Kick-off memo: sealed CAN bus servo, 15 mm

Dealers who supply builders of drones and small machines want a brushless CAN bus servo that works wet: on control surfaces, valves and flaps. They stock single units and plug in their own cables, so one version must suit everyone. Plan on 1,200 a year.

**Performance at 12 V**
- 0.216 N m rated, 1.08 N m peak, 487.8°/s. On a 20 mm horn that is a payload of 1.1 kg.
- Supply power 24 W at most.
- Travel ±150°, with nothing inside to hit if a program runs past it.
- Free play at the horn 0.5° at most.
- The shaft takes 129.55 N sideways, 2.6 mm below its end, and 1,025 N pushed straight into the body.
- IP68.

**What it must fit**
- Frames cut for a 39.5 x 15 mm nominal outline; they carry the clearance.
- M2 screws in two rows 35 mm apart, two per row at 3.8 mm. The shaft stands 9.75 mm inside one row.
- Some machines hold it on its side: two M2 cross screws in line with the rows, and a third 52 mm lower, 5.05 mm from the shaft's axis toward the far row.
- Horns with a 5 x 5 mm square and a side set screw, 2.6 mm below the shaft's end.
- A four-pin female M5 socket at the end away from the horn, for supply and CAN.
- At most 80 mm from the shaft's end to the end of the capped socket.

**Mass:** 62.5 g, within 10%.

**Money:** dealers should sell it near €480, which leaves about €220 for parts and labour. Tooling made only for this product may cost €5,000 in all.

**Our shop:** we machine small precision parts and cut our own gears. Our finest hob is module 0.3. One fitter builds the units at a bench, in small batches.

**Design reasoning**

## What the horn asks for

At rated torque the horn pushes 0.216 / 0.020 = 10.8 N, or 1.1 kg; at peak it pushes 54 N. The speed of 487.8°/s is 81.3 rpm. The hard cases are the shaft loads, because everything must fit in 15 mm. With walls of 0.95 mm, 13.1 mm is left inside.

The screw rows set the length. M2 holes 35 mm apart leave less than 33 mm between them, so the body is 31 mm long and ears carry it out to 39.5. The shaft then stands 7.75 mm from mid-length.

## Motor beside the shaft

A motor in line with the output is the obvious slim layout. Shaft and magnet take 37 mm, the motor 20, the boards 6, and the cover with its capped socket 19. Stacked, that is 82 mm, over the limit, while the case beside them stands half empty; with the boards moved there, 76 mm would pass. But that is still 6 mm more case, 6 x 92 x 0.95 mm³ or 1.4 g of aluminium, and the mass has no room for it. I put the motor upright beside the shaft, 15.75 mm from it, with the boards under the shaft. The unit is then 70.3 mm long with its cap.

A slotless 12 x 20 mm motor fits a 12.1 mm bore and leaves walls of 1.45 mm. It runs free at about 18,500 rpm and gives 6.1 mN m/A.

## Five stages folded on three axes

A ratio of 172:1 turns 81.3 rpm into 14,000 rpm at the motor. At an assumed 60% efficiency, peak torque needs 1.08 / (172.4 x 0.6) = 10.4 mN m. At 2 A the motor gives 12.2, so the current loop limits it.

Four stages would save a gear. With the last at 2:1, the other three need about 4.4:1 each, which means 40-tooth wheels 12.3 mm across at our finest module. They leave 0.4 mm a side, and the shafts could not step sideways as a fold needs. I use five: 9:20, 9:28, 9:34, 10:33 and 14:28. The first four are module 0.3 and the last is 0.4. Laid in a row, their centre distances add to 31.3 mm, twice what lies between motor and output. So the second and fourth gears share one axis.

## The fourth gear's 300 N

At peak, the two meshes of the fourth gear push the same way: 191 + 109 = 300 N. A needle cup inside the pinion would be 4.6 mm across under a 5.08 mm root, a rim of 0.24 mm. If the 1.8 mm centre shaft carried the load, it would see about 650 MPa, reversing with every turn, even when held right beside the gear.

So the gear runs greased on a fixed hollow axle, 2.99 mm outside and 2 mm inside. Bearing pressure is 300 / (3 x 8.2) = 12 MPa and bending about 200 MPa; hardened 100Cr6 yields far above 1,000. Wear of the greased bore would add free play and is to be tested. The centre shaft passes through the axle without touching it.

A C-shaped aluminium bridge holds the axle in two 1.5 mm jaws. The lower jaw grips it and the upper one only guides it, because pressing there would bend the jaw onto the gear. Two 20 mm dowels run from the deck through the bridge into the top case, and take the side load.

## Shaft loads into a thin case

Two 6 x 10 bearings hold the shaft at the top and two 5 x 8 bearings its foot, 23.1 mm apart between pair centres. The side load puts 129.55 x 31.3 / 23.1 = 176 N on the top pair, and the peak tooth force adds up to 115 N.

The 1,025 N push goes from a 9.5 mm flange into a 6 x 12 thrust bearing on the middle case. From there it must reach the ears through the four upper M1.6 screws. The shaft is off centre, so the near pair takes 78%: about 400 N each, or 400 / 1.27 = 315 MPa. The near ear takes 740 N and bends at about 80 MPa.

Shaft and output wheel are one piece of hardened 420 stainless, since the end stands in the wet. A 3.05 mm hole, 28 mm deep, removes 1.6 g and stops below the square.

## Three milled cases

Gears go in from above, motor and boards from below. That gives a middle case with a deck, closed by a top case and a bottom cover. Die casting would need its own dies, far beyond €5,000, and every bearing seat would still be machined. Milled 6061-T6 needs none and keeps the mass down. All seats of the deck are cut in one set-up, so their centres don't depend on re-clamping; dowels line up the bridge and top case. Hard anodising protects the outside.

Each joint has a spigot with a 0.6 mm O-ring squeezed into a 0.45 mm gap. The screws lie outside it. An O-ring seals the shaft, another the socket, and a membrane over a 1 mm hole evens out the pressure. Four grooves round the motor shed heat.

## Gears and small parts

The separate wheels and most pinions are turned, hobbed and case-hardened 16MnCr5. The two shafts that run directly in needles are through-hardened 100Cr6. Motor, bearings, screws, seals and socket are bought.

## No wire across the cover

A magnet under the shaft faces an angle sensor on the control board, so nothing limits travel. The drive board hangs below it on 3 mm spacers. Short phase and Hall leads plug into the drive board. The socket is soldered to a third board in the cover, whose four pins enter a socket on the drive board as the cover closes. The cover's spigot enters the case 0.3 mm before they meet their socket, but fits closely only 0.8 mm after, so the fitter must start the cover straight.

## Building and opening it

The fitter presses in the deck's bearings and dowels, then fits motor and first gear. The bridge is built in the open with fourth gear, axle, centre shaft and second wheel. The output shaft slides into mesh from the side, and all of it goes onto the dowels together. Third gear, shim and top case follow, then boards and cover. Four screws open the cover and expose the boards without disturbing a gear.

## Check against the brief

- **Peak torque:** 1.26 N m available on the assumed efficiency. Tooth flanks see an estimated 1,600 to 1,700 MPa, above the 1,500 or so that even case-hardened steel bears endlessly; the output wheel's stainless steel bears less. How many peaks they last has to be worked out, and the last two pairs widened if too few. So gear life is to be tested, and so is the third wheel's press fit.
- **Rated torque, payload:** 2.1 mN m at the motor, 0.34 A; winding temperature is to be tested.
- **Speed:** 14,000 of 18,500 rpm, or of about 17,000 with the train running; to be tested under load.
- **Power:** 12 V x 2 A = 24 W, right at the limit, so the controller's current limit is to be tested. M5 contacts are usually rated 1 A, so peaks must stay brief. The controller therefore cuts the supply current back to 1 A before the contacts overheat, which ends full speed at peak torque. How long they bear 2 A is to be tested, and no servo is sold until the cutback is set to that time.
- **Travel:** met, no stop. There is no brake either, so without power the horn can be pushed round; whether valves and flaps allow that is to be asked of the dealers.
- **Free play:** not shown; the estimate is 0.49° at worst against 0.5°. With the last pair's teeth thinned by 0.008 mm each, like those of the two pairs before it, it would be 0.45° ±0.06, plus 0.06 from bearing clearance: 0.51° in the middle of the tolerances and 0.57° at worst. So the teeth of the last pair are each left 0.004 mm thicker. That takes off 2 x 0.004 / 5.6 = 0.0014 rad, or 0.08°, and leaves 0.43° in the middle and 0.49° at worst. It also halves the pair's own play, so whether it still turns freely is to be tested. Only 0.01° is to spare on an estimate, so the free play is to be measured at the horn as well. If it is over, the axle's 0.01 mm play must shrink.
- **Side load:** met; even one top bearing alone would see at most 186 N against about 218 N static. Together with peak torque the pair must share the load; to be tested.
- **Push load:** the thrust bearing holds about 1,590 N. The screws stay below the 450 MPa yield of class 70 stainless, with little left for preload. That preload has to be calculated, and stronger screws chosen if it is too much; the joint is to be tested.
- **IP68:** to be tested, at a depth and for a time yet to be agreed with the dealers. The thinnest sealing wall is about 0.45 mm, in the middle case between the upper O-ring and the thrust pocket.
- **Outline, screws, square, socket:** met, 39.5 x 15 mm, with holes, square and thread as given. For side mounting, the third cross hole is 47.8 + 4.2 = 52 mm lower and 7.75 - 2.7 = 5.05 mm from the shaft's axis: met.
- **Length:** met, 70.3 mm of 80.
- **Mass:** estimated 68.7 g against an upper limit of 68.75. There is no reserve; to be weighed, and the cases must lose metal if it is too heavy.
- **Cost:** not costed, so the €220 isn't shown. Milled cases, module 0.3 gears and a bought motor must be priced before release.
- **Volume, tooling:** 1,200 a year suits milling and hobbing; no casting dies or moulds. The tooling is not costed; fixtures and the cutter for the fourth wheel's spline must fit into €5,000. One fitter has to build about five units a day, so the building time is to be measured.

design.py (build123d, millimetres) builds the pieces and their assembly, and ends with product, the parts list, where each made piece names the folder of its shop programs. Its other words: bodies: what moves as one, the first standing still; joins: how the copies of a body hold; joints: a tree, each at 0 in the pose drawn; couples: gears, screws, belts and cables; cables: drawn only; order: each copy with the way it comes from, and how far; show: about six seconds of the product at work; stands: false if it is held, hung or bolted down; mounted: what a wall, door or bench holds; yearly: how many are made in a year; spec: the ratings, loads, sizes and flows of such a product; drives: what moves each axis; tools: tool points with their payload; tolerances: datums, sizes and fits that matter, by piece. Part 1 of 2:

FILE: design.py
"""Sealed 15 mm brushless CAN servo: three milled cases, a five-stage spur train, a magnetic encoder and three boards."""

import math
from collections import namedtuple

from build123d import *


# Heights count from the underside of the bottom cover; the output end is +x.
# Case, outside
LENGTH, THICK, HEIGHT, CORNER_R = 31, 15, 50, 1.4
LOWER_JOINT, UPPER_JOINT, FLANGE_TOP, NECK_LENGTH = 7.5, 30, 33.7, 30.5
TOP_CHAMFER, EDGE_CHAMFER, SEAM_CHAMFER = 0.4, 0.2, 0.1
UPPER_SCREW, LOWER_SCREW, SMALL_HEAD, HEAD_FLUTES = (14, 6), (14.2, 6.2), 2.6, 24
THREAD, PITCH, SCREW_CLEAR, SCREW_HEAD = 1.6, 0.35, 1.8, 3  # M1.6 throughout
EAR_SPAN, EAR_WIDTH, EAR_THICK, EAR_R = 39.5, 7.2, 4.2, 0.5
MOUNT_HOLE, EAR_PITCH, EAR_ROWS, CROSS_HOLE_Z = 2.2, 35, 3.8, 47.8  # clearance for M2
SCALLOP, RELIEF, BLEND_R = 17.5, 18, 3  # x + y of the 45 degree faces
POCKET_R = 2.6
GROOVES, GROOVE_FOOT, GROOVE_WIDTH, GROOVE_PITCH, GROOVE_R, GROOVE_RUNOUT = 4, 14.2, 1.6, 3.2, 7, 5
GROOVE_TOP = GROOVE_FOOT + (GROOVES - 1) * GROOVE_PITCH + GROOVE_WIDTH
NOTCH_X, NOTCH_Y, NOTCH_TOP, NOTCH_R = 12.4, 4.8, 5.7, 1.6
LUG_X, LUG_WIDTH, LUG_HIGH, LUG_HOLE_Z = 2.7, 5, 6.4, -4.2
VENT, VENT_D, VENT_THICK = (-6.8, -4.7), 3.3, 0.2
VENT_HOLE = 1
PORT, PORT_THREAD, THREAD_END, PORT_END, PORT_NOSE = (-6.8, 0), 7, -6.5, -8.8, 6.4
CAP_D, CAP_HIGH, KNURL_COUNT, KNURL_ROWS, KNURL_DEEP = 7.3, 5.5, 18, 8, 0.3
LIFT = CAP_HIGH - PORT_END

# Case joints: a spigot, and an O-ring in a rebate round its foot
WALL, ROOM_SLANT, BAY_SLANT, UPPER_SLANT, LOWER_SLANT = 0.95, 16.3, 16.8, 17, 17.3
UPPER_PLAY, LOWER_PLAY = 0.05, 0.025  # dowels locate the top case, its spigot the cover
CORD, GLAND_WIDE, GLAND_HIGH, RECESS_PLAY = 0.6, 0.45, 0.8, 0.2
COVER_SPIGOT, SPIGOT_WALL = 2.7, 0.8
CAN_RELIEF, CAN_RELIEF_DEEP = 12.2, 1.5  # the spigot clears the motor's can at one end, so the cover closes one way only
LEAD_IN, SEAT_STEP, SEAT_RELIEF = 0.3, 0.25, 0.6
STEEP_LEAD, DRILLED_LEAD = (0.2, 60), (0.3, 118)  # width and included angle: in a thin wall, and close beside a high one
RING_PRESS, CUP_PRESS = 0.01, 0.02  # seats in light alloy: N7 for ball bearings, R6 for drawn cups

Gear = namedtuple("Gear", "module teeth shift addendum thinning")
PRESSURE_ANGLE, DEDENDUM = 20, 1.25
THIN_FAST, THIN_SLOW, THIN_LAST = 0.015, 0.008, 0.004  # taken off each tooth; with the axle's play they leave 0.37 degrees at the output
MOTOR_PINION = PINION_1 = Gear(0.3, 9, 0.45, 0.85, THIN_FAST)
WHEEL_1, WHEEL_2 = Gear(0.3, 20, -0.45, 1, THIN_FAST), Gear(0.3, 28, -0.45, 1, THIN_FAST)
PINION_2, WHEEL_3 = Gear(0.3, 9, 0.45, 0.85, THIN_SLOW), Gear(0.3, 34, -0.45, 1, THIN_SLOW)
PINION_3, WHEEL_4 = Gear(0.3, 10, 0.55, 0.85, THIN_SLOW), Gear(0.3, 33, -0.55, 1, THIN_SLOW)
PINION_4, OUTPUT_WHEEL = Gear(0.4, 14, 0.6, 0.9, THIN_LAST), Gear(0.4, 28, -0.4, 0.9, THIN_LAST)
CENTRE_ANGLE, THIRD_ANGLE = 171.5, 181  # of the centre shaft from the output, and of the third from the centre shaft
STUB_1, STUB_3, STUB_PRESS = 3, 3.2, 0.012  # wheel bores, pressed on turned-down pinion teeth
SPLINE_MAJOR, SPLINE_MINOR, BOND_PLAY = 6, 5.3, 0.02  # the fourth pinion's turned-down teeth drive in a spline of its wheel
CENTRE_D, CENTRE_FLAT = 1.8, 1.6  # the centre shaft passes through the axle, free of the fourth gear's load; the second wheel drives its flat
AXLE_D, AXLE_BORE, AXLE_PLAY, AXLE_PRESS = 3, 2, 0.01, 0.02  # the fourth gear runs greased on a fixed hollow axle, both ground
ABUTMENT, JOURNAL_R = 1.4, 0.2  # against a small bearing's inner ring, and at the foot of a needle race
HUB_2, HUB_3, COLLAR_3, BOSS_3, HUB_4 = 3, 5, 6.3, 4.4, 4.6  # their end faces locate the gears

# Heights of the train, from and to
FIRST_FLOOR, SECOND_FLOOR, DECK, BOSS_FACE, CEILING = 28.3, 29.6, 31.2, 42.7, 44.4
END_PLAY, FLOAT, HUB_STEP, SHOULDER = 0.05, 0.1, 0.1, 0.2
MOTOR_PINION_Z, WHEEL_1_Z, WHEEL_2_Z, WHEEL_3_Z, HUB_3_FOOT = (28.3, 30.5), (28.5, 29.6), (29.8, 31), (42.65, 44.2), 41.5
PINION_4_Z, WHEEL_4_Z, OUTPUT_WHEEL_Z, PINION_2_Z = (32.85, 37.3), (37.3, 40.85), (32.85, 37.15), (42.6, 44.25)

# Bearings and shim: bore, outside, width
Ring = namedtuple("Ring", "bore outside width")
SMALL_BEARING, NEEDLE_CUP = Ring(1, 3, 1), Ring(2, 4.6, 5)  # 681, HK0205
FOOT_BEARING, HEAD_BEARING, THRUST = Ring(5, 8, 2), Ring(6, 10, 2.5), Ring(6, 12, 4.5)  # MR85, MR106, F6-12M
OUTPUT_SHIM = Ring(6.05, 7, 0.2)
THRUST_Z, THRUST_POCKET, WHEEL_GAP = 24.3, 12.1, 0.15
BOSS_X, BOSS_SLANT = 2.2, 3.2  # x and x - y of the top case's boss, which holds the head bearings and one dowel
FOOT_SEAT, HEAD_SEAT = THRUST_Z - SHOULDER - 2 * FOOT_BEARING.width, BOSS_FACE + 2 * HEAD_BEARING.width

# Output shaft
OUTPUT = (7.75, 0)
SQUARE, SQUARE_FOOT, SHAFT_TOP, SQUARE_CORNERS, SQUARE_TOP_R, SQUARE_ROOT_R, RAMP = 5, 50.7, 56, 5.9, 0.8, 0.5, 0.4
DIMPLE_D, DIMPLE_Z, DIMPLE_DEEP, DIMPLE_R = 3.3, 53.4, 0.35, 0.3
SHAFT_FOOT, SHAFT_BODY, SHAFT_HOLE, HEAD_RELIEF = FOOT_SEAT, 6.5, 6.15, 8.8
THRUST_SEAT_LONG, THRUST_FLANGE = 1.9, 9.5  # the flange backs the thrust washer over its balls
THRUST_PRESS = 0.01  # an m5 seat holds the thrust bearing's shaft washer
SHAFT_CORD, SHAFT_GLAND, SHAFT_GLAND_Z = 0.8, 7.35, (48.3, 49.4)

# Encoder magnet, in a brass holder that keeps its field out of the steel shaft
MAGNET_D, MAGNET_HIGH, MAGNET_Z, GLUE_GAP = 3, 1, 18.7, 0.05
HOLDER_D, HOLDER_FOOT, STEM_D, STEM_LENGTH, STEM_HOLE_DEEP = 4.5, 18.9, 3, 2, 28
MAGNET_POCKET = MAGNET_Z + MAGNET_HIGH - HOLDER_FOOT

# Motor, 12 x 20
MOTOR, MOTOR_D, MOTOR_LENGTH, MOTOR_FACE, MOTOR_BORE = (-8, 0), 12, 20, 26.6, 12.1
MOTOR_SHAFT, MOTOR_FLAT, MOTOR_BOSS, MOTOR_BOSS_HIGH, BOSS_SEAT = 1, 0.9, 3.7, 1.5, 3.71
MOTOR_CAP, MOTOR_CAP_HIGH, LEAD_X, LEAD_Z = 11, 2.3, -2.1, 7.9
MOTOR_SCREW_R, MOTOR_SCREW_ANGLE, MOTOR_SCREW_SEAT, MOTOR_TAPPED, COUNTERBORE = 4.2, 40, 28, 3.2, 3.2

# Two m6 dowels stand in H7 holes of the deck and the bridge, and reach into the top case
DOWELS, DOWEL_D, DOWEL_LENGTH, DOWEL_FOOT, DOWEL_PLAY, DOWEL_HOLE_TOP = ((1.8, -4.95), (-9.1, -4.95)), 2, 20, 27.6, 0.01, 48

# Bridge: a C-frame whose jaws hold the axle close above and below the fourth gear
BRIDGE_TOP, BRIDGE_STEP, JAW, BRIDGE_GAP = 42.5, 37.1, 1.5, 0.15
BRIDGE_END, BRIDGE_SLANT, BRIDGE_THROAT, POST_X = 3.5, 5, 5.3, (-8.6, -10.7)
BRIDGE_SCREWS = ((-11.2, 2.7), (-12.7, -0.3))

# Boards
BOARD_THICK, BOARD_GAP, STACK_HIGH, SPACER_D = 0.8, 0.25, 3, 3
BAY_X, BAY_LEDGE, BAY_TOP, LEDGE_X, LEDGE_END = -1.2, 17.2, 19.2, 3, 13.4
CONTROL_Z = BAY_LEDGE - BOARD_THICK
DRIVE_Z = CONTROL_Z - STACK_HIGH - BOARD_THICK
STACK_SCREWS, STACK_TAPPED = ((1.6, 4.5), (1.6, -4.5)), 4.6
STACK_AT, PHASE_AT, HALL_AT, LINK_AT = (7.1, -3.3), (8, 2.6), (7.3, -4.1), (12, 0)
WIRE_PITCH, HALL_PITCH, POWER_WIRE, SIGNAL_WIRE = 1.2, 0.8, 0.6, 0.4
LINK_PITCH, LINK_HOLE, TAIL_POCKET, TAIL_R = 1.27, 0.7, (3.1, 6.4, 1.6), 1.5
COVER_FLOOR, COVER_LEDGE, WELL_X, WELL_WIDE, WELL_R = 1.5, 4.1, (-12.4, 7.3), 9.7, 3.5
COVER_SCREW, COVER_TAPPED = (9, 0), 3.3
FILM_THICK, PAD_THICK, PAD_D, PAD_HOLE = 0.2, 2, 9.6, 3.6

# M5 socket, inside the cover and under it
PORT_HOLE, PORT_PITCH, PORT_CORD, PORT_GLAND, PORT_GLAND_DEEP = 7.1, 0.75, 0.8, 9.1, 0.6
PORT_FLANGE, PORT_FLANGE_THICK, NUT_FLATS, NUT_THICK = 10.6, 1.5, 9, 1.8
COUPLING, COUPLING_PITCH, COUPLING_DEEP, INSERT_D = 5, 0.5, 3.6, 3.2  # M5 x 0.5 coupling of IEC 61076-2-105
PIN_D, PIN_HOLE, PIN_SPACING = 0.45, 0.65, 1.4

UP = (Align.CENTER, Align.CENTER, Align.MIN)
DOWN = (Align.CENTER, Align.CENTER, Align.MAX)


def involute(angle):
    return math.tan(angle) - angle


def tip_d(gear):
    return gear.module * (gear.teeth + 2 * (gear.shift + gear.addendum))


def root_d(gear):
    return gear.module * (gear.teeth + 2 * (gear.shift - DEDENDUM))


def base_d(gear):
    return gear.module * gear.teeth * math.cos(math.radians(PRESSURE_ANGLE))


def half_tooth(gear, d, thinning):
    """Half the angle that a tooth spans at a diameter."""
    flank = math.radians(PRESSURE_ANGLE)
    thick = gear.module * (math.pi / 2 + 2 * gear.shift * math.tan(flank)) - thinning
    return math.degrees(thick / (gear.module * gear.teeth) + involute(flank) - involute(math.acos(base_d(gear) / d)))


def centres(pinion, wheel):
    """Centre distance of a pair with profile shift."""
    teeth, flank = pinion.teeth + wheel.teeth, math.radians(PRESSURE_ANGLE)
    wanted, working = involute(flank) + 2 * math.tan(flank) * (pinion.shift + wheel.shift) / teeth, flank
    for _ in range(5):
        working -= (involute(working) - wanted) / math.tan(working) ** 2
    return pinion.module * teeth / 2 * math.cos(flank) / math.cos(working)


def polar(origin, radius, angle):
    return origin[0] + radius * math.cos(math.radians(angle)), origin[1] + radius * math.sin(math.radians(angle))


def heading(a, b):
    return math.degrees(math.atan2(b[1] - a[1], b[0] - a[0]))


def apex(a, from_a, b, from_b):
    """The point at the given distances from a and b, to the right of the line from a to b."""
    base = math.dist(a, b)
    return polar(a, from_a, heading(a, b) - math.degrees(math.acos((from_a**2 + base**2 - from_b**2) / (2 * from_a * base))))


def in_mesh(at, gear, mate_at, mate):
    """The turn that lays a gear's gaps on the teeth of its mate, which has a tooth on +x."""
    line = heading(mate_at, at)
    return line + 180 + (line * mate.teeth + 180) / gear.teeth


# The three gear shafts
CENTRE = polar(OUTPUT, centres(PINION_4, OUTPUT_WHEEL), CENTRE_ANGLE)
THIRD = polar(CENTRE, centres(PINION_3, WHEEL_4), THIRD_ANGLE)
FIRST = apex(MOTOR, centres(MOTOR_PINION, WHEEL_1), CENTRE, centres(PINION_1, WHEEL_2))


def four(x, y):
    return [(x, y), (-x, y), (-x, -y), (x, -y)]


UPPER_SCREWS, LOWER_SCREWS, EAR_HOLES = four(*UPPER_SCREW), four(*LOWER_SCREW), four(EAR_PITCH / 2, EAR_ROWS / 2)
MOTOR_SCREWS = [polar(MOTOR, MOTOR_SCREW_R, MOTOR_SCREW_ANGLE + turn) for turn in (0, 180)]
PORT_PINS = four(PIN_SPACING / 2, PIN_SPACING / 2)
LINK_PINS = [(LINK_AT[0], LINK_AT[1] + (1.5 - k) * LINK_PITCH) for k in range(4)]


# Outlines are lists of corners (x, y, radius), anticlockwise.
def about_x(upper):
    """A whole outline from its half above the x axis."""
    return [*upper, *[(x, -y, r) for x, y, r in reversed(upper)]]


def about_both(quarter):
    """A whole outline from its first quadrant."""
    return about_x([*quarter, *[(-x, y, r) for x, y, r in reversed(quarter)]])


def room(slant, grow=0.0):
    """The octagon inside the walls, grown all round."""
    x, y, slant = LENGTH / 2 - WALL + grow, THICK / 2 - WALL + grow, slant + grow * math.sqrt(2)
    return about_both([(x, slant - x, POCKET_R + grow), (slant - y, y, POCKET_R + grow)])


def bay(grow=0.0):
    """The part of the room beside the motor, where the boards lie."""
    end, side = room(BAY_SLANT, grow)[:2]
    return about_x([end, side, (BAY_X - grow, side[1], POCKET_R + grow)])


ROOM_Y = THICK / 2 - WALL
BODY = about_both([(LENGTH / 2, THICK / 2, CORNER_R)])
UPPER_ROOM, COVER_ROOM = room(ROOM_SLANT), room(LOWER_SLANT, -LOWER_PLAY - SPIGOT_WALL)
UPPER_RECESS, UPPER_SPIGOT, UPPER_SEAL, UPPER_GLAND = room(UPPER_SLANT), *(room(UPPER_SLANT, share * GLAND_WIDE - UPPER_PLAY) for share in (0, 0.5, 1))
LOWER_RECESS, LOWER_SPIGOT, LOWER_SEAL, LOWER_GLAND = room(LOWER_SLANT), *(room(LOWER_SLANT, share * GLAND_WIDE - LOWER_PLAY) for share in (0, 0.5, 1))
UPPER_RECESS_TOP, LOWER_RECESS_TOP = DECK + RECESS_PLAY, LOWER_JOINT + COVER_SPIGOT + RECESS_PLAY
NECK = about_both([(NECK_LENGTH / 2, SCALLOP - NECK_LENGTH / 2, BLEND_R), (SCALLOP - THICK / 2, THICK / 2, BLEND_R)])
CROWN = about_both([(EAR_SPAN / 2, EAR_WIDTH / 2, EAR_R), (SCALLOP - EAR_WIDTH / 2, EAR_WIDTH / 2, POCKET_R), (SCALLOP - THICK / 2, THICK / 2, BLEND_R)])
GEAR_ROOM = [(BOSS_X, ROOM_Y, POCKET_R), *UPPER_ROOM[2:6], (BOSS_SLANT - ROOM_Y, -ROOM_Y, POCKET_R), (BOSS_X, BOSS_X - BOSS_SLANT, POCKET_R)]
WAIST = about_x([(LENGTH / 2, RELIEF - LENGTH / 2, BLEND_R), (RELIEF - THICK / 2, THICK / 2, BLEND_R), (0, THICK / 2, 0)])
CHIP_ROOM = about_x([(LEDGE_END, BAY_SLANT - LEDGE_END, POCKET_R), bay()[1], (LEDGE_X, ROOM_Y, POCKET_R), (LEDGE_X, POCKET_R + 0.1, 1.2), (BAY_X, POCKET_R + 0.1, POCKET_R)])
SKIRT = about_both([(LENGTH / 2, NOTCH_Y, CORNER_R), (NOTCH_X, NOTCH_Y, NOTCH_R), (NOTCH_X, THICK / 2, EAR_R)])
LUG = about_x([(LUG_X + LUG_WIDTH / 2, EAR_WIDTH / 2, EAR_R), (LUG_X - LUG_WIDTH / 2, EAR_WIDTH / 2, EAR_R)])
WELL = about_x([(WELL_X[1], WELL_WIDE / 2, POCKET_R), (WELL_X[0], WELL_WIDE / 2, WELL_R)])
TAIL_ROOM = [(LINK_AT[0] + x, LINK_AT[1] + y, TAIL_R) for x, y in four(TAIL_POCKET[0] / 2, TAIL_POCKET[1] / 2)]
BRIDGE_Y = ROOM_Y - BRIDGE_GAP
BRIDGE = [(BRIDGE_END, -BRIDGE_Y, 1), (BRIDGE_END, BRIDGE_SLANT - BRIDGE_END, POCKET_R), (BRIDGE_SLANT - BRIDGE_Y, BRIDGE_Y, POCKET_R), *room(ROOM_SLANT, -BRIDGE_GAP)[2:6]]
THROAT_X, THROAT_BACK, THROAT_FRONT = THIRD[0] + BRIDGE_THROAT / 2, THIRD[1] + BRIDGE_THROAT / 2, THIRD[1] - BRIDGE_THROAT / 2
# what stands above the bridge's step: a post on each side of the third pinion, and the upper jaw
POSTS = [(BRIDGE_END, -THICK / 2, 0), (BRIDGE_END, THICK / 2, 0), (POST_X[0], THICK / 2, 0), (POST_X[0], THROAT_BACK, EAR_R), (THROAT_X, THROAT_BACK, POCKET_R),
         (THROAT_X, THROAT_FRONT, POCKET_R), (POST_X[1], THROAT_FRONT, EAR_R), (POST_X[1], -THICK / 2, 0)]
# the gap between the jaws: the x of its back wall, from, to
JAW_GAPS = [(CENTRE[0] - tip_d(gear) / 2 - BRIDGE_GAP, low, BRIDGE_TOP - JAW) for gear, low in ((PINION_4, DECK + JAW), (WHEEL_4, BRIDGE_STEP))]
WHEEL_POCKETS = [(at, round(tip_d(gear) + 2 * WHEEL_GAP, 1), floor) for at, gear, floor in ((CENTRE, WHEEL_2, SECOND_FLOOR), (FIRST, WHEEL_1, FIRST_FLOOR))]


def stepped(foot, *rows):
    """The steps (diameter, from, to) of a shaft above its own foot, from rows (diameter, height of the step's top)."""
    heights = [foot, *[top for _, top in rows]]
    return [(d, low - foot, top - foot) for (d, top), low in zip(rows, heights)]


FIRST_FOOT, CENTRE_FOOT = FIRST_FLOOR - SMALL_BEARING.width - LEAD_IN, SECOND_FLOOR - 2 * SMALL_BEARING.width - LEAD_IN
THIRD_FOOT, JOURNAL_TOP, FOURTH_FOOT = BRIDGE_STEP - NEEDLE_CUP.width + SHOULDER, CEILING + NEEDLE_CUP.width - SHOULDER, PINION_4_Z[0] - HUB_STEP
FIRST_STEPS = stepped(FIRST_FOOT, (SMALL_BEARING.bore, FIRST_FLOOR), (ABUTMENT, WHEEL_1_Z[0]), (STUB_1 + STUB_PRESS, WHEEL_1_Z[1]), (tip_d(PINION_1), WHEEL_2_Z[1]),
                      (ABUTMENT, DECK - FLOAT), (SMALL_BEARING.bore, DECK + SMALL_BEARING.width + LEAD_IN))
CENTRE_STEPS = stepped(CENTRE_FOOT, (SMALL_BEARING.bore, SECOND_FLOOR), (CENTRE_D, PINION_2_Z[0]), (tip_d(PINION_2), PINION_2_Z[1]), (NEEDLE_CUP.bore, JOURNAL_TOP))
SECOND_STEPS = stepped(WHEEL_2_Z[0], (tip_d(WHEEL_2), WHEEL_2_Z[1]), (HUB_2, DECK - FLOAT))
THIRD_STEPS = stepped(THIRD_FOOT, (NEEDLE_CUP.bore, WHEEL_4_Z[0]), (tip_d(PINION_3), HUB_3_FOOT), (STUB_3 + STUB_PRESS, WHEEL_3_Z[1]), (NEEDLE_CUP.bore, JOURNAL_TOP))
THIRD_WHEEL_STEPS = stepped(HUB_3_FOOT, (HUB_3, WHEEL_3_Z[0] - HUB_STEP), (COLLAR_3, WHEEL_3_Z[0]), (tip_d(WHEEL_3), WHEEL_3_Z[1]), (BOSS_3, CEILING - FLOAT))
FOURTH_STEPS = stepped(FOURTH_FOOT, (HUB_4, PINION_4_Z[0]), (tip_d(PINION_4), PINION_4_Z[1]), (SPLINE_MAJOR - BOND_PLAY, WHEEL_4_Z[1]), (HUB_4, WHEEL_4_Z[1] + HUB_STEP))
AXLE_STEPS = stepped(DECK, (AXLE_D - AXLE_PLAY, BRIDGE_TOP))
AXLE_GUIDE = AXLE_D - AXLE_PLAY  # a push fit in the upper jaw, which nothing backs under the press
AXLE_SEAT = AXLE_GUIDE - AXLE_PRESS  # the lower jaw lies on the anvil and grips the axle
AXLE_BAND = [0, 0.004]  # k5
THRUST_TOP, OUTPUT_SHIM_Z = THRUST_Z + THRUST.width, BOSS_FACE - END_PLAY - OUTPUT_SHIM.width
OUTPUT_STEPS = stepped(SHAFT_FOOT, (FOOT_BEARING.bore, THRUST_TOP - THRUST_SEAT_LONG), (THRUST.bore + THRUST_PRESS, THRUST_TOP), (THRUST_FLANGE, SECOND_FLOOR), (SHAFT_BODY, OUTPUT_WHEEL_Z[0]),
                       (tip_d(OUTPUT_WHEEL), OUTPUT_WHEEL_Z[1]), (SHAFT_BODY, OUTPUT_SHIM_Z), (HEAD_BEARING.bore, SQUARE_FOOT - RAMP), (SQUARE_CORNERS, SHAFT_TOP))
HOLDER_STEPS = stepped(HOLDER_FOOT, (HOLDER_D, SHAFT_FOOT), (STEM_D, SHAFT_FOOT + STEM_LENGTH))
LOW, HIGH = 1, 2  # the two ends of a step
BOTH_ENDS = [(0, LOW, LEAD_IN), (-1, HIGH, LEAD_IN)]


def outline(corners, z=0.0):
    """A sketch of rounded corners at a height."""
    with BuildSketch(Plane.XY.offset(z)) as sketch:
        Polygon(*[corner[:2] for corner in corners], align=None)
        for x, y, radius in corners:
            if radius:
                fillet(sketch.vertices().sort_by_distance((x, y, 0))[0], radius)
    return sketch.sketch


def tooth_gaps(gear, z=0.0, play=0.0):
    """A sketch of what the hob takes from a blank; one tooth stands on +x."""
    base_r, root_r, outer_r = base_d(gear) / 2, root_d(gear) / 2, tip_d(gear) / 2 + 0.01
    radii = [base_r + share * (outer_r - base_r) for share in (0, 0.1, 0.3, 0.6, 1)]
    side = [(r, half_tooth(gear, 2 * r, gear.thinning - play)) for r in radii]
    near, far = [polar((0, 0), r, a) for r, a in side], [polar((0, 0), r, 360 / gear.teeth - a) for r, a in side]
    with BuildSketch() as gap:
        with BuildLine():
            Spline(*near)
            Polyline(near[-1], polar((0, 0), outer_r + gear.module, 180 / gear.teeth), far[-1])
            Spline(*far)
            ThreePointArc(far[0], polar((0, 0), root_r, 180 / gear.teeth), near[0])
        make_face()
    with BuildSketch(Plane.XY.offset(z)) as gaps:
        with PolarLocations(0, gear.teeth):
            add(gap.sketch)
    return gaps.sketch


def half_section(steps, chamfers=(), fillets=()):
    """A sketch of half a stepped shaft; chamfers and fillets are (step, its end, size)."""
    with BuildSketch(Plane.XZ) as section:
        Polygon((0, 0), *[(d / 2, z) for d, low, top in steps for z in (low, top)], (0, steps[-1][2]), align=None)
        for finish, corners in ((chamfer, chamfers), (fillet, fillets)):
            for k, end, size in corners:
                finish(section.vertices().sort_by_distance((steps[k][0] / 2, steps[k][end], 0))[0], size)
    return section.sketch


def lead_deep(lead, angle):
    return lead / math.tan(math.radians(angle / 2))


def bore(at, d, start, end, lead=0.0, angle=90):
    """Cuts an upright hole from one height to another in the open part; lead chamfers its mouth at the start."""
    with Locations(Plane((*at, start), z_dir=(0, 0, end - start))):
        Cylinder(d / 2, abs(end - start), align=UP, mode=Mode.SUBTRACT)
        if lead:
            Cone(d / 2 + lead, d / 2, lead_deep(lead, angle), align=UP, mode=Mode.SUBTRACT)


def rim(part, z):
    """The outer edges of the part's level faces at a height."""
    return [edge for face in part.faces().filter_by(Plane.XY) if abs(face.center().Z - z) < 1e-4 for edge in face.outer_wire().edges()]


def opening(part, z):
    """The edges of the largest opening in the part's level faces at a height."""
    wires = [wire for face in part.faces().filter_by(Plane.XY) if abs(face.center().Z - z) < 1e-4 for wire in face.inner_wires()]
    return max(wires, key=lambda wire: wire.length).edges()


def seat_d(bearing):
    return bearing.outside - (CUP_PRESS if bearing is NEEDLE_CUP else RING_PRESS)


def seat(at, bearing, mouth, floor):
    """Cuts a bearing's reamed seat, and behind it a relief that clears the turning ring."""
    bore(at, seat_d(bearing), mouth, floor, LEAD_IN)
    bore(at, bearing.outside - 2 * SEAT_STEP, floor, floor + math.copysign(SEAT_RELIEF, floor - mouth))


def cross_hole(x, z):
    with Locations(Plane((x, 0, z), z_dir=(0, 1, 0))):
        Cylinder(MOUNT_HOLE / 2, EAR_WIDTH, mode=Mode.SUBTRACT)
    for side in (1, -1):
        with Locations(Plane((x, side * EAR_WIDTH / 2, z), z_dir=(0, -side, 0))):
            Cone(MOUNT_HOLE / 2 + SEAM_CHAMFER, MOUNT_HOLE / 2, SEAM_CHAMFER, align=UP, mode=Mode.SUBTRACT)


def make_top_case():
    with BuildPart() as case:
        extrude(outline(BODY, UPPER_JOINT), FLANGE_TOP - UPPER_JOINT)
        chamfer(rim(case, FLANGE_TOP), EDGE_CHAMFER)
        chamfer(rim(case, UPPER_JOINT), SEAM_CHAMFER)
        extrude(outline(NECK, HEIGHT - EAR_THICK), FLANGE_TOP - EDGE_CHAMFER + EAR_THICK - HEIGHT)
        extrude(outline(CROWN, HEIGHT), -EAR_THICK)
        chamfer(rim(case, HEIGHT), TOP_CHAMFER)
        for at in EAR_HOLES:
            bore(at, MOUNT_HOLE, HEIGHT, HEIGHT - EAR_THICK, SEAM_CHAMFER)
        for side in (1, -1):
            cross_hole(side * EAR_PITCH / 2, CROSS_HOLE_Z)
        for at in UPPER_SCREWS:
            bore(at, SCREW_CLEAR, UPPER_JOINT, FLANGE_TOP)
        bore(VENT, VENT_D + 0.1, HEIGHT, HEIGHT - VENT_THICK)
        # gear room, seal rebate, bearing seats, dowel holes and shaft seal groove
        bore(VENT, VENT_HOLE, HEIGHT, CEILING)
        extrude(outline(UPPER_GLAND, UPPER_JOINT), GLAND_HIGH, mode=Mode.SUBTRACT)
        chamfer(opening(case, UPPER_JOINT), EDGE_CHAMFER)
        extrude(outline(UPPER_RECESS, UPPER_JOINT), UPPER_RECESS_TOP - UPPER_JOINT, mode=Mode.SUBTRACT)
        extrude(outline(UPPER_ROOM, UPPER_JOINT), BOSS_FACE - UPPER_JOINT, mode=Mode.SUBTRACT)
        extrude(outline(GEAR_ROOM, BOSS_FACE), CEILING - BOSS_FACE, mode=Mode.SUBTRACT)
        for at in (CENTRE, THIRD):
            bore(at, seat_d(NEEDLE_CUP), CEILING, CEILING + NEEDLE_CUP.width, LEAD_IN)
        for at, mouth in zip(DOWELS, (BOSS_FACE, CEILING)):
            bore(at, DOWEL_D + DOWEL_PLAY, mouth, DOWEL_HOLE_TOP, *DRILLED_LEAD)
            bore(at, SCREW_CLEAR, DOWEL_HOLE_TOP, DOWEL_HOLE_TOP + SEAT_RELIEF)
        bore(OUTPUT, seat_d(HEAD_BEARING), BOSS_FACE, HEAD_SEAT, LEAD_IN)
        bore(OUTPUT, HEAD_RELIEF, HEAD_SEAT, HEAD_SEAT + SHOULDER)
        bore(OUTPUT, SHAFT_HOLE, HEIGHT, HEAD_SEAT, LEAD_IN)
        bore(OUTPUT, SHAFT_GLAND, *SHAFT_GLAND_Z)
    return case.part


def groove_cut(plan, low, top):
    """What a cut takes from the case's side between two heights, with the broken edges above and below it."""
    with BuildPart() as cut:
        extrude(Plane.XY.offset(low - SEAM_CHAMFER) * plan, top - low + 2 * SEAM_CHAMFER)
        for z, way in ((low - SEAM_CHAMFER, 1), (top + SEAM_CHAMFER, -1)):
            extrude(outline(BODY, z), SEAM_CHAMFER, dir=(0, 0, way), taper=45, mode=Mode.SUBTRACT)
    return cut.part


def make_middle_case():
    lean = math.radians(GROOVE_RUNOUT)
    tangent = polar(MOTOR, GROOVE_R, 90 + GROOVE_RUNOUT)
    run_out = (0, tangent[1] - tangent[0] * math.tan(lean))
    with BuildSketch() as groove:
        Rectangle(LENGTH, 2 * THICK, align=(Align.MAX, Align.CENTER))
        Polygon(run_out, tangent, (tangent[0], -tangent[1]), (0, -run_out[1]), align=None, mode=Mode.SUBTRACT)
        with Locations(MOTOR):
            Circle(GROOVE_R, mode=Mode.SUBTRACT)
    with BuildSketch() as relief:
        Rectangle(LENGTH, 2 * THICK, align=(Align.MIN, Align.CENTER))
        add(outline(WAIST), mode=Mode.SUBTRACT)
    with BuildPart() as case:
        extrude(outline(BODY, LOWER_JOINT), UPPER_JOINT - LOWER_JOINT)
        chamfer(rim(case, LOWER_JOINT) + rim(case, UPPER_JOINT), SEAM_CHAMFER)
        # cooling grooves round the motor; tumbling breaks the fins' edges
        one_groove = groove_cut(groove.sketch, GROOVE_FOOT, GROOVE_FOOT + GROOVE_WIDTH)
        with Locations(*[(0, 0, k * GROOVE_PITCH) for k in range(GROOVES)]):
            add(one_groove, mode=Mode.SUBTRACT)
        # corner reliefs at the output end
        extrude(Plane.XY.offset(GROOVE_FOOT) * relief.sketch, GROOVE_TOP - GROOVE_FOOT, mode=Mode.SUBTRACT)
        for at in UPPER_SCREWS:
            bore(at, THREAD, UPPER_JOINT, GROOVE_TOP)
        for at in LOWER_SCREWS:
            bore(at, THREAD, LOWER_JOINT, GROOVE_FOOT)
        # gear deck
        extrude(outline(UPPER_SPIGOT, UPPER_JOINT), DECK - UPPER_JOINT)
        chamfer(rim(case, DECK), LEAD_IN)
        for at, d, floor in WHEEL_POCKETS:
            bore(at, d, DECK, floor)
        seat(FIRST, SMALL_BEARING, FIRST_FLOOR, FIRST_FLOOR - SMALL_BEARING.width)
        bore(FIRST, SMALL_BEARING.outside - 2 * SEAT_STEP, FIRST_FOOT, MOTOR_FACE)
        seat(CENTRE, SMALL_BEARING, SECOND_FLOOR, SECOND_FLOOR - 2 * SMALL_BEARING.width)
        bore(OUTPUT, THRUST_POCKET, DECK, THRUST_Z, *STEEP_LEAD)
        bore(OUTPUT, seat_d(FOOT_BEARING), THRUST_Z, FOOT_SEAT, LEAD_IN)
        bore(OUTPUT, FOOT_BEARING.outside - 2 * SEAT_STEP, FOOT_SEAT, BAY_TOP)
        bore(MOTOR, BOSS_SEAT, MOTOR_FACE, DECK, LEAD_IN)
        for at in MOTOR_SCREWS:
            bore(at, COUNTERBORE, DECK, MOTOR_SCREW_SEAT)
            bore(at, SCREW_CLEAR, MOTOR_SCREW_SEAT, MOTOR_FACE)
        for at in DOWELS:
            bore(at, DOWEL_D, DECK, DOWEL_FOOT, *STEEP_LEAD)
            bore(at, SCREW_CLEAR, DOWEL_FOOT, MOTOR_FACE)
        for at in BRIDGE_SCREWS:
            bore(at, THREAD, DECK, MOTOR_FACE)
        # seal rebate, motor bore and board bay
        extrude(outline(LOWER_GLAND, LOWER_JOINT), GLAND_HIGH, mode=Mode.SUBTRACT)
        chamfer(opening(case, LOWER_JOINT), EDGE_CHAMFER)
        extrude(outline(LOWER_RECESS, LOWER_JOINT), LOWER_RECESS_TOP - LOWER_JOINT, mode=Mode.SUBTRACT)
        bore(MOTOR, MOTOR_BORE, LOWER_RECESS_TOP, MOTOR_FACE, LEAD_IN)
        extrude(outline(bay(), LOWER_JOINT), BAY_LEDGE - LOWER_JOINT, mode=Mode.SUBTRACT)
        extrude(outline(CHIP_ROOM, BAY_LEDGE), BAY_TOP - BAY_LEDGE, mode=Mode.SUBTRACT)
        for at in STACK_SCREWS:
            bore(at, THREAD, BAY_LEDGE, BAY_LEDGE + STACK_TAPPED)
    return case.part


def make_bottom_cover():
    with BuildPart() as cover:
        extrude(outline(BODY, NOTCH_TOP), LOWER_JOINT - NOTCH_TOP)
        chamfer(rim(cover, LOWER_JOINT), SEAM_CHAMFER)
        extrude(outline(SKIRT), NOTCH_TOP)
        chamfer(rim(cover, 0), EDGE_CHAMFER)
        extrude(outline(LUG), -LUG_HIGH)
        chamfer(rim(cover, -LUG_HIGH), TOP_CHAMFER)
        cross_hole(LUG_X, LUG_HOLE_Z)
        for at in LOWER_SCREWS:
            bore(at, SCREW_CLEAR, LOWER_JOINT, NOTCH_TOP)
        # spigot with its relief for the motor, board ledge, room for the link's solder tails, a well that keys the socket's flange, and its port
        extrude(outline(LOWER_SPIGOT, LOWER_JOINT), COVER_SPIGOT)
        chamfer(rim(cover, LOWER_JOINT + COVER_SPIGOT), LEAD_IN)
        extrude(outline(COVER_ROOM, COVER_LEDGE), LOWER_JOINT + COVER_SPIGOT - COVER_LEDGE, mode=Mode.SUBTRACT)
        bore(MOTOR, CAN_RELIEF, LOWER_JOINT + COVER_SPIGOT, LOWER_JOINT + COVER_SPIGOT - CAN_RELIEF_DEEP)
        extrude(outline(WELL, COVER_FLOOR), COVER_LEDGE - COVER_FLOOR, mode=Mode.SUBTRACT)
        extrude(outline(TAIL_ROOM, COVER_LEDGE), -TAIL_POCKET[2], mode=Mode.SUBTRACT)
        bore(PORT, PORT_GLAND, COVER_FLOOR, COVER_FLOOR - PORT_GLAND_DEEP)
        bore(PORT, PORT_HOLE, COVER_FLOOR, 0)
        bore(COVER_SCREW, THREAD, COVER_LEDGE, COVER_LEDGE - COVER_TAPPED)
    return cover.part


def make_bridge():
    """Holds the fourth gear's axle, the third gear's lower bearing and the first gear's upper one"""
    step, top = BRIDGE_STEP - DECK, BRIDGE_TOP - DECK
    with BuildPart() as bridge:
        extrude(outline(BRIDGE), step)
        with BuildSketch(Plane.XY.offset(step)):
            add(outline(BRIDGE))
            add(outline(POSTS), mode=Mode.INTERSECT)
        extrude(amount=top - step)
        bore(CENTRE, AXLE_SEAT, top, 0)
        bore(CENTRE, AXLE_GUIDE, top, top - JAW, *STEEP_LEAD)
        for at in DOWELS:
            bore(at, DOWEL_D, 0, top, *STEEP_LEAD)
        for at in BRIDGE_SCREWS:
            bore(at, SCREW_CLEAR, 0, step)
        seat(FIRST, SMALL_BEARING, 0, SMALL_BEARING.width)
        bore(THIRD, seat_d(NEEDLE_CUP), step, step - NEEDLE_CUP.width, LEAD_IN)
        bore(THIRD, NEEDLE_CUP.outside - 2 * SEAT_STEP, step, 0)
        for back, low, high in JAW_GAPS:
            with Locations((back, 0, low - DECK)):
                Box(LENGTH, THICK, high - low, align=(Align.MIN, Align.CENTER, Align.MIN), mode=Mode.SUBTRACT)
    return bridge.part


def make_output_shaft():
    wheel_foot, square_foot = OUTPUT_WHEEL_Z[0] - SHAFT_FOOT, SQUARE_FOOT - SHAFT_FOOT
    with BuildPart() as shaft:
        revolve(half_section(OUTPUT_STEPS, [(0, LOW, LEAD_IN), (1, LOW, LEAD_IN)], [(-1, HIGH, SQUARE_TOP_R)]), Axis.Z)
        # the collar leads the seal and the bearings on to the journal
        with Locations((0, 0, square_foot)):
            Cone(HEAD_BEARING.bore / 2, SQUARE_CORNERS / 2, RAMP, align=DOWN)
        extrude(tooth_gaps(OUTPUT_WHEEL, wheel_foot), OUTPUT_WHEEL_Z[1] - OUTPUT_WHEEL_Z[0], mode=Mode.SUBTRACT)
        # 5 x 5 square for the horn
        with BuildSketch(Plane.XZ, Plane.YZ):
            with Locations((SQUARE, square_foot), (-SQUARE, square_foot)):
                RectangleRounded(SQUARE, 2 * SQUARE, SQUARE_ROOT_R, align=(Align.CENTER, Align.MIN))
        extrude(amount=SQUARE, both=True, mode=Mode.SUBTRACT)
        # seat for the horn's set screw
        with BuildPart(Plane.XZ.offset(SQUARE / 2 - DIMPLE_DEEP), mode=Mode.SUBTRACT) as dimple:
            with Locations((0, DIMPLE_Z - SHAFT_FOOT)):
                Cylinder(DIMPLE_D / 2, 1, align=UP)
            fillet(dimple.edges().group_by(Axis.Y)[-1], DIMPLE_R)
        # drilled for lightness and for the magnet holder's stem
        hole_r = (STEM_D + GLUE_GAP) / 2
        bore((0, 0), 2 * hole_r, 0, STEM_HOLE_DEEP)
        with Locations((0, 0, STEM_HOLE_DEEP)):
            Cone(hole_r, 0, 0.6 * hole_r, align=UP, mode=Mode.SUBTRACT)
    return shaft.part


def make_magnet_holder():
    with BuildPart() as holder:
        revolve(half_section(HOLDER_STEPS, BOTH_ENDS), Axis.Z)
        bore((0, 0), MAGNET_D + GLUE_GAP, 0, MAGNET_POCKET)
    return holder.part


def hobbed(steps, gear, toothed, chamfers=(), fillets=()):
    """A turned blank, hobbed from one of its steps to another."""
    low, top = steps[toothed[0]][LOW], steps[toothed[1]][HIGH]
    with BuildPart() as blank:
        revolve(half_section(steps, chamfers, fillets), Axis.Z)
        extrude(tooth_gaps(gear, low), top - low, mode=Mode.SUBTRACT)
    return blank.part


def flatted(d, across, play=0.0, z=0.0):
    """A sketch of a shaft's end, with its flat toward +x."""
    with BuildSketch(Plane.XY.offset(z)) as end:
        Circle((d + play) / 2)
        with Locations((across - (d - play) / 2, 0)):
            Rectangle(d, 2 * d, align=(Align.MIN, Align.CENTER), mode=Mode.SUBTRACT)
    return end.sketch


def disc_steps(gear, heights):
    return stepped(heights[0], (tip_d(gear), heights[1]))


def make_motor_pinion():
    steps = disc_steps(MOTOR_PINION, MOTOR_PINION_Z)
    with BuildPart() as gear:
        add(hobbed(steps, MOTOR_PINION, (0, 0)))
        extrude(flatted(MOTOR_SHAFT, MOTOR_FLAT, BOND_PLAY), steps[0][HIGH], mode=Mode.SUBTRACT)
        Cone(MOTOR_SHAFT / 2 + LEAD_IN, 0, MOTOR_SHAFT / 2 + LEAD_IN, align=UP, mode=Mode.SUBTRACT)
    return gear.part


def make_first_pinion():
    return hobbed(FIRST_STEPS, PINION_1, (2, 3), [*BOTH_ENDS, (2, LOW, LEAD_IN)])


def make_centre_shaft():
    with BuildPart() as shaft:
        add(hobbed(CENTRE_STEPS, PINION_2, (2, 2), [*BOTH_ENDS, (1, LOW, (CENTRE_D - ABUTMENT) / 2)]))
        with Locations((CENTRE_FLAT - CENTRE_D / 2, 0, DECK - FLOAT - CENTRE_FOOT)):
            Box(CENTRE_D, CENTRE_D, DECK, align=(Align.MIN, Align.CENTER, Align.MAX), mode=Mode.SUBTRACT)
    return shaft.part


def make_third_pinion():
    return hobbed(THIRD_STEPS, PINION_3, (1, 2), [*BOTH_ENDS, (2, HIGH, LEAD_IN)], [(0, HIGH, JOURNAL_R), (-1, LOW, JOURNAL_R)])


def make_fourth_pinion():
    with BuildPart() as gear:
        add(hobbed(FOURTH_STEPS, PINION_4, (1, 2), [(2, HIGH, LEAD_IN)]))
        bore((0, 0), AXLE_D, FOURTH_STEPS[-1][HIGH], 0, LEAD_IN)
    return gear.part


def make_axle():
    with BuildPart() as axle:
        revolve(half_section(AXLE_STEPS, [(0, LOW, LEAD_IN)]), Axis.Z)
        bore((0, 0), AXLE_BORE, AXLE_STEPS[0][HIGH], 0, *STEEP_LEAD)
    return axle.part


def make_first_wheel():
    steps = disc_steps(WHEEL_1, WHEEL_1_Z)
    with BuildPart() as wheel:
        add(hobbed(steps, WHEEL_1, (0, 0)))
        bore((0, 0), STUB_1, steps[0][HIGH], 0, SEAM_CHAMFER)
    return wheel.part


def make_second_wheel():
    with BuildPart() as wheel:
        add(hobbed(SECOND_STEPS, WHEEL_2, (0, 0)))
        extrude(flatted(CENTRE_D, CENTRE_FLAT, BOND_PLAY), SECOND_STEPS[-1][HIGH], mode=Mode.SUBTRACT)
    return wheel.part


def make_third_wheel():
    with BuildPart() as wheel:
        add(hobbed(THIRD_WHEEL_STEPS, WHEEL_3, (2, 2)))
        bore((0, 0), STUB_3, 0, THIRD_WHEEL_STEPS[-1][HIGH], SEAM_CHAMFER)
    return wheel.part


def make_fourth_wheel():
    steps = disc_steps(WHEEL_4, WHEEL_4_Z)
    with BuildPart() as wheel:
        add(hobbed(steps, WHEEL_4, (0, 0)))
        bore((0, 0), SPLINE_MINOR, 0, steps[0][HIGH], SEAM_CHAMFER)
        with BuildSketch():
            Circle(SPLINE_MAJOR / 2)
            add(tooth_gaps(PINION_4, play=BOND_PLAY), mode=Mode.SUBTRACT)
        extrude(amount=steps[0][HIGH], mode=Mode.SUBTRACT)
    return wheel.part


def tube(inside, outside, high):
    with BuildPart() as ring:
        Cylinder(outside / 2, high, align=UP)
        Hole(inside / 2)
    return ring.part


def make_board_spacer():
    return tube(SCREW_CLEAR, SPACER_D, STACK_HIGH)


def make_insulating_film():
    with BuildPart() as film:
        Cylinder(MOTOR_CAP / 2, FILM_THICK, align=UP)
    return film.part


def make_foam_ring():
    return tube(PAD_HOLE, PAD_D, PAD_THICK)


STACK_BOARD, COVER_BOARD = bay(-BOARD_GAP), room(LOWER_SLANT, -LOWER_PLAY - SPIGOT_WALL - BOARD_GAP)


def board(corners, screws, *leads):
    with BuildPart() as blank:
        extrude(outline(corners), BOARD_THICK)
        with Locations(*screws):
            Hole(SCREW_CLEAR / 2)
        for d, spots in leads:
            with Locations(*spots):
                Hole(d / 2)
    return blank.part


def make_control_board():
    return board(STACK_BOARD, STACK_SCREWS)


def make_drive_board():
    return board(STACK_BOARD, STACK_SCREWS, (LINK_HOLE, LINK_PINS))


def make_connector_board():
    return board(COVER_BOARD, [COVER_SCREW], (PIN_HOLE, [(PORT[0] + x, y) for x, y in PORT_PINS]), (LINK_HOLE, LINK_PINS))


# Bought parts
def ring_wall(bearing):
    return (bearing.outside - bearing.bore) / 7


def make_inner_ring(bearing):
    return tube(bearing.bore, bearing.bore + 2 * ring_wall(bearing), bearing.width)


def make_outer_ring(bearing):
    with BuildPart() as ring:
        add(tube(bearing.outside - 2 * ring_wall(bearing), bearing.outside, bearing.width))
        chamfer(ring.edges().filter_by(GeomType.CIRCLE).group_by(SortBy.RADIUS)[-1], 0.08)
        with Locations((0, 0, 0.15)):
            add(tube(bearing.bore + 2 * ring_wall(bearing) + 0.04, bearing.outside - ring_wall(bearing), bearing.width - 0.3))
    return ring.part


def make_needle_cup():
    wall = 0.3
    with BuildPart() as cup:
        add(tube(NEEDLE_CUP.bore + 0.4, NEEDLE_CUP.outside, NEEDLE_CUP.width))
        fillet(cup.edges().filter_by(GeomType.CIRCLE).group_by(SortBy.RADIUS)[-1], 0.25)
        bore((0, 0), NEEDLE_CUP.outside - 2 * wall, wall, NEEDLE_CUP.width - wall)
    return cup.part


def make_needles(shaft, race, length, count):
    """Needle rollers in their cage, between a shaft and a race."""
    needle, middle = (race - shaft) / 2, (race + shaft) / 4
    with BuildPart() as cage:
        add(tube(2 * middle - 0.6 * needle, 2 * middle + 0.6 * needle, length))
        with Locations((0, 0, length / 2)), PolarLocations(middle, count):
            Cylinder(needle / 2 - 0.005, length - 0.8)
    return cage.part


THRUST_BALL, THRUST_BALLS, THRUST_WASHER = 2, 9, 1.45


def make_thrust_washer(inside, outside):
    with BuildPart() as washer:
        add(tube(inside, outside, THRUST_WASHER))
        with Locations((0, 0, THRUST.width / 2 + 0.04)):
            Torus((THRUST.bore + THRUST.outside) / 4, THRUST_BALL / 2 + 0.05, mode=Mode.SUBTRACT)
    return washer.part


def make_thrust_balls():
    with BuildPart() as balls:
        with Locations((0, 0, -0.3)):
            add(tube(THRUST.bore + 0.2, THRUST.outside - 0.2, 0.6))
        with PolarLocations((THRUST.bore + THRUST.outside) / 4, THRUST_BALLS):
            Sphere(THRUST_BALL / 2)
    return balls.part


def make_motor_stator():
    """Can, winding, Hall board with its lead tab, and rear cap; the front face lies on z = 0."""
    with BuildPart() as motor:
        Cylinder(MOTOR_D / 2, MOTOR_LENGTH - MOTOR_CAP_HIGH, align=DOWN)
        chamfer(motor.edges().group_by(Axis.Z)[-1], 0.3)
        Cylinder(MOTOR_CAP / 2, MOTOR_LENGTH, align=DOWN)
        Cylinder(MOTOR_BOSS / 2, MOTOR_BOSS_HIGH, align=UP)
        chamfer(motor.edges().group_by(Axis.Z)[-1], LEAD_IN)
        with Locations((0, 0, LEAD_Z - MOTOR_FACE)):
            Box(LEAD_X - MOTOR[0], 6.6, 1.4, align=(Align.MIN, Align.CENTER, Align.CENTER))
        bore((0, 0), MOTOR_SHAFT + 0.04, MOTOR_BOSS_HIGH, 1 - MOTOR_LENGTH)
        bore((0, 0), 5.4, -3.5, 3.5 - MOTOR_LENGTH)
        for x, y in MOTOR_SCREWS:
            bore((x - MOTOR[0], y), THREAD, 0, -MOTOR_TAPPED)
    return motor.part


def make_motor_rotor():
    shoulder = MOTOR_PINION_Z[0] - MOTOR_FACE
    with BuildPart() as rotor:
        with Locations((0, 0, shoulder)):
            Cylinder(MOTOR_SHAFT / 2, shoulder + MOTOR_LENGTH - 1.2, align=DOWN)
        extrude(flatted(MOTOR_SHAFT, MOTOR_FLAT, z=shoulder), MOTOR_PINION_Z[1] - MOTOR_PINION_Z[0])
        with Locations((0, 0, -MOTOR_LENGTH / 2)):
            Cylinder(2.5, MOTOR_LENGTH - 7.1)
    return rotor.part


def make_screw(length, head=SCREW_HEAD, flutes=0):
    """Socket cap screw, M1.6; its head may have a straight knurl."""
    with BuildPart() as screw:
        Cylinder(head / 2, THREAD, align=UP)
        Cylinder(THREAD / 2, length, align=DOWN)
        chamfer(screw.edges().group_by(Axis.Z)[-1], 0.16)
        chamfer(screw.edges().group_by(Axis.Z)[0], 0.19)
        with BuildSketch(Plane.XY.offset(THREAD)):
            RegularPolygon(0.75, 6, major_radius=False)
        extrude(amount=-0.88, mode=Mode.SUBTRACT)
        if flutes:
            with PolarLocations(head / 2, flutes):
                Cylinder(0.1, THREAD - 0.35, align=UP, mode=Mode.SUBTRACT)
    return screw.part


def rod(d, length, edge=0.0):
    with BuildPart() as pin:
        Cylinder(d / 2, length, align=UP)
        if edge:
            chamfer(pin.edges().filter_by(GeomType.CIRCLE), edge)
    return pin.part


def make_o_ring(inside, cord):
    with BuildPart() as ring:
        Torus((inside + cord) / 2, cord / 2)
    return ring.part


def make_case_seal(corners):
    """An O-ring as it lies round the spigot."""
    path = outline(corners).wire()
    with BuildPart() as ring:
        with BuildSketch(Plane(path @ 0, z_dir=path % 0)):
            Circle(CORD / 2)
        sweep(path=path)
    return ring.part

def make_socket_shell():
    with BuildPart() as shell:
        with BuildSketch(Plane.XY.offset(COVER_FLOOR)):
            Circle(PORT_FLANGE / 2)
            Rectangle(PORT_FLANGE, WELL_WIDE - 0.1, mode=Mode.INTERSECT)
        extrude(amount=PORT_FLANGE_THICK)
        with Locations((0, 0, THREAD_END)):
            Cylinder(PORT_THREAD / 2, COVER_FLOOR - THREAD_END, align=UP)
            Cylinder(PORT_NOSE / 2, THREAD_END - PORT_END, align=DOWN)
        # the turns of M7 x 0.75 that stand out of the nut
        with BuildSketch(Plane.XZ):
            with Locations(*[(PORT_THREAD / 2, THREAD_END + k * PORT_PITCH) for k in range(6)]):
                Polygon((-0.35, -0.06), (0.1, -0.34), (0.1, 0.34), (-0.35, 0.06), align=None)
        revolve(axis=Axis.Z, mode=Mode.SUBTRACT)
        bore((0, 0), COUPLING, PORT_END, COVER_FLOOR + PORT_FLANGE_THICK)
    return shell.part


def make_socket_insert():
    with BuildPart() as insert:
        with Locations((0, 0, COVER_LEDGE)):
            Cylinder(COUPLING / 2, COVER_LEDGE - PORT_END - COUPLING_DEEP, align=DOWN)
            Cylinder(INSERT_D / 2, COVER_LEDGE - PORT_END - 0.3, align=DOWN)
        with Locations((0, INSERT_D / 2, PORT_END)):
            Box(0.6, 0.6, COUPLING_DEEP, align=UP, mode=Mode.SUBTRACT)
        for at in PORT_PINS:
            bore(at, PIN_D, PORT_END, COVER_LEDGE)
    return insert.part


def make_socket_contacts():
    with BuildPart() as contacts:
        with Locations(*[(x, y, PORT_END + COUPLING_DEEP) for x, y in PORT_PINS]):
            Cylinder(PIN_D / 2, COVER_LEDGE + BOARD_THICK + 0.7 - PORT_END - COUPLING_DEEP, align=UP)
    return contacts.part


def make_socket_nut():
    with BuildPart() as nut:
        with BuildSketch():
            RegularPolygon(NUT_FLATS / 2, 6, major_radius=False)
            Circle(PORT_THREAD / 2, mode=Mode.SUBTRACT)
        extrude(amount=NUT_THICK)
    return nut.part


def make_cap():
    """Blanking cap with a diamond knurl; its bearing face lies on z = 0."""
    core, row = CAP_D / 2 - KNURL_DEEP, CAP_HIGH / (KNURL_ROWS + 1)
    half = 0.95 * math.pi * core / KNURL_COUNT
    with BuildPart() as point:
        with BuildSketch(Plane.YZ.offset(core - 0.06)):
            Polygon((half, 0), (0, 0.95 * row), (-half, 0), (0, -0.95 * row), align=None)
        with BuildSketch(Plane.YZ.offset(CAP_D / 2)):
            Polygon((0.1 * half, 0), (0, 0.1 * row), (-0.1 * half, 0), (0, -0.1 * row), align=None)
        loft()
    with BuildPart() as cap:
        Cylinder(core, CAP_HIGH, align=DOWN)
        Cylinder(COUPLING / 2, COUPLING_DEEP - 0.6, align=UP)
        bore((0, 0), INSERT_D + 0.3, COUPLING_DEEP, -1)
        with Locations(*[Location((0, 0, -(k + 1) * row), (0, 0, 180 * (k % 2) / KNURL_COUNT)) for k in range(KNURL_ROWS)]), PolarLocations(0, KNURL_COUNT):
            add(point.part)
    return cap.part


# Board connectors stand on z = 0; flat sockets let their wires out toward +x
FLAT_LONG, FLAT_HIGH, FLAT_WALL, FLAT_FLOOR = 4.3, 1.4, 0.5, 0.25  # JST ACH, 1.2 pitch
HALL_SIZE, HALL_WALL, HALL_PLUG_HIGH = (7, 2.1, 2.3), 0.35, 3.2  # JST SUR, 0.8 pitch
PLUG_GRIP = 0.015
STACK_SIZE, STACK_TONGUE, STACK_BASE = (7.2, 3.8), (5.8, 1.8), 0.8  # Hirose DF12, 3.0 high
LINK_WIDE, LINK_BASE, LINK_POST, LINK_SOCKET_HIGH, LINK_PIN, LINK_TAIL = 2.5, 2.5, 3, 4.6, 0.45, 2  # pin and socket strips, 1.27 pitch


def flat_plug(ways, grip=0.0):
    """The outline of a flat plug; one corner is cut off as its key."""
    x, y = FLAT_LONG / 2 - FLAT_WALL + grip, ways * WIRE_PITCH / 2 + 0.3 + grip
    return [(x, y, 0), (0.6 - x, y, 0), (-x, y - 0.6, 0), (-x, -y, 0), (x, -y, 0)]


def make_flat_socket(ways):
    with BuildPart() as socket:
        Box(FLAT_LONG, ways * WIRE_PITCH + 1.8, FLAT_HIGH, align=UP)
        extrude(outline(flat_plug(ways), FLAT_FLOOR), FLAT_HIGH, mode=Mode.SUBTRACT)
        with Locations((FLAT_LONG / 2, 0, FLAT_FLOOR)):
            Box(FLAT_LONG, ways * WIRE_PITCH - 0.3, FLAT_HIGH, align=UP, mode=Mode.SUBTRACT)
    return socket.part


def make_flat_plug(ways):
    with BuildPart() as plug:
        extrude(outline(flat_plug(ways, PLUG_GRIP), FLAT_FLOOR), FLAT_HIGH - FLAT_FLOOR + 0.1)
    return plug.part


def hall_plug(grip=0.0):
    x, y = HALL_SIZE[0] / 2 - 2 * HALL_WALL + grip, HALL_SIZE[1] / 2 - HALL_WALL + grip
    return [(x, y, 0), (0.4 - x, y, 0), (-x, y - 0.4, 0), (-x, -y, 0), (x, -y, 0)]


def make_hall_socket():
    with BuildPart() as socket:
        Box(*HALL_SIZE, align=UP)
        extrude(outline(hall_plug(), HALL_WALL), HALL_SIZE[2], mode=Mode.SUBTRACT)
    return socket.part


def make_hall_plug():
    with BuildPart() as plug:
        extrude(outline(hall_plug(PLUG_GRIP), HALL_WALL), HALL_PLUG_HIGH - HALL_WALL)
    return plug.part


def make_stack_header():
    with BuildPart() as header:
        Box(*STACK_SIZE, STACK_BASE, align=UP)
        Box(*STACK_TONGUE, STACK_HIGH - STACK_BASE, align=UP)
    return header.part


def make_stack_receptacle():
    with BuildPart() as receptacle:
        Box(*STACK_SIZE, STACK_HIGH - STACK_BASE, align=UP)
        with Locations((0, 0, STACK_BASE)):
            Box(*STACK_TONGUE, STACK_HIGH, align=UP, mode=Mode.SUBTRACT)
    return receptacle.part


def make_link_plug():
    with BuildPart() as plug:
        Box(LINK_WIDE, 4 * LINK_PITCH, LINK_BASE, align=UP)
        with Locations((0, 0, -LINK_TAIL)), GridLocations(0, LINK_PITCH, 1, 4):
            Cylinder(LINK_PIN / 2, LINK_TAIL + LINK_BASE + LINK_POST, align=UP)
        chamfer(plug.edges().group_by(Axis.Z)[-1], SEAM_CHAMFER)
    return plug.part


def make_link_socket():
    with BuildPart() as socket:
        Box(LINK_WIDE, 4 * LINK_PITCH, LINK_SOCKET_HIGH, align=UP)
        with GridLocations(0, LINK_PITCH, 1, 4):
            Cylinder(LINK_PIN / 2, LINK_TAIL, align=DOWN)
        for x, y in LINK_PINS:
            bore((x - LINK_AT[0], y - LINK_AT[1]), LINK_PIN, LINK_SOCKET_HIGH, LINK_SOCKET_HIGH - LINK_POST, LEAD_IN)
    return socket.part


def point(at, z):
    return [at[0], at[1], z + LIFT]


def place(at, z, turn=0.0):
    return Location(point(at, z), (0, 0, turn))


def hung(at, z, turn=0.0):
    """A place for what points down."""
    return place(at, z, turn) * Rotation(180, 0, 0)


ORIGIN = (0, 0)
CENTRE_TURN, FOURTH_TURN = in_mesh(CENTRE, WHEEL_2, FIRST, PINION_1), in_mesh(CENTRE, PINION_4, OUTPUT, OUTPUT_WHEEL)
FIRST_SEATS = (FIRST_FLOOR - SMALL_BEARING.width, DECK)
CENTRE_SEATS = (SECOND_FLOOR - 2 * SMALL_BEARING.width, SECOND_FLOOR - SMALL_BEARING.width)
NEEDLE_SEATS = ((THIRD, BRIDGE_STEP - NEEDLE_CUP.width), (THIRD, CEILING), (CENTRE, CEILING))
FOOT_SEATS = (FOOT_SEAT, FOOT_SEAT + FOOT_BEARING.width)
HEAD_SEATS = (HEAD_SEAT - HEAD_BEARING.width, HEAD_SEAT - 2 * HEAD_BEARING.width)
MOTOR_REAR = MOTOR_FACE - MOTOR_LENGTH
COVER_BOARD_TOP = COVER_LEDGE + BOARD_THICK
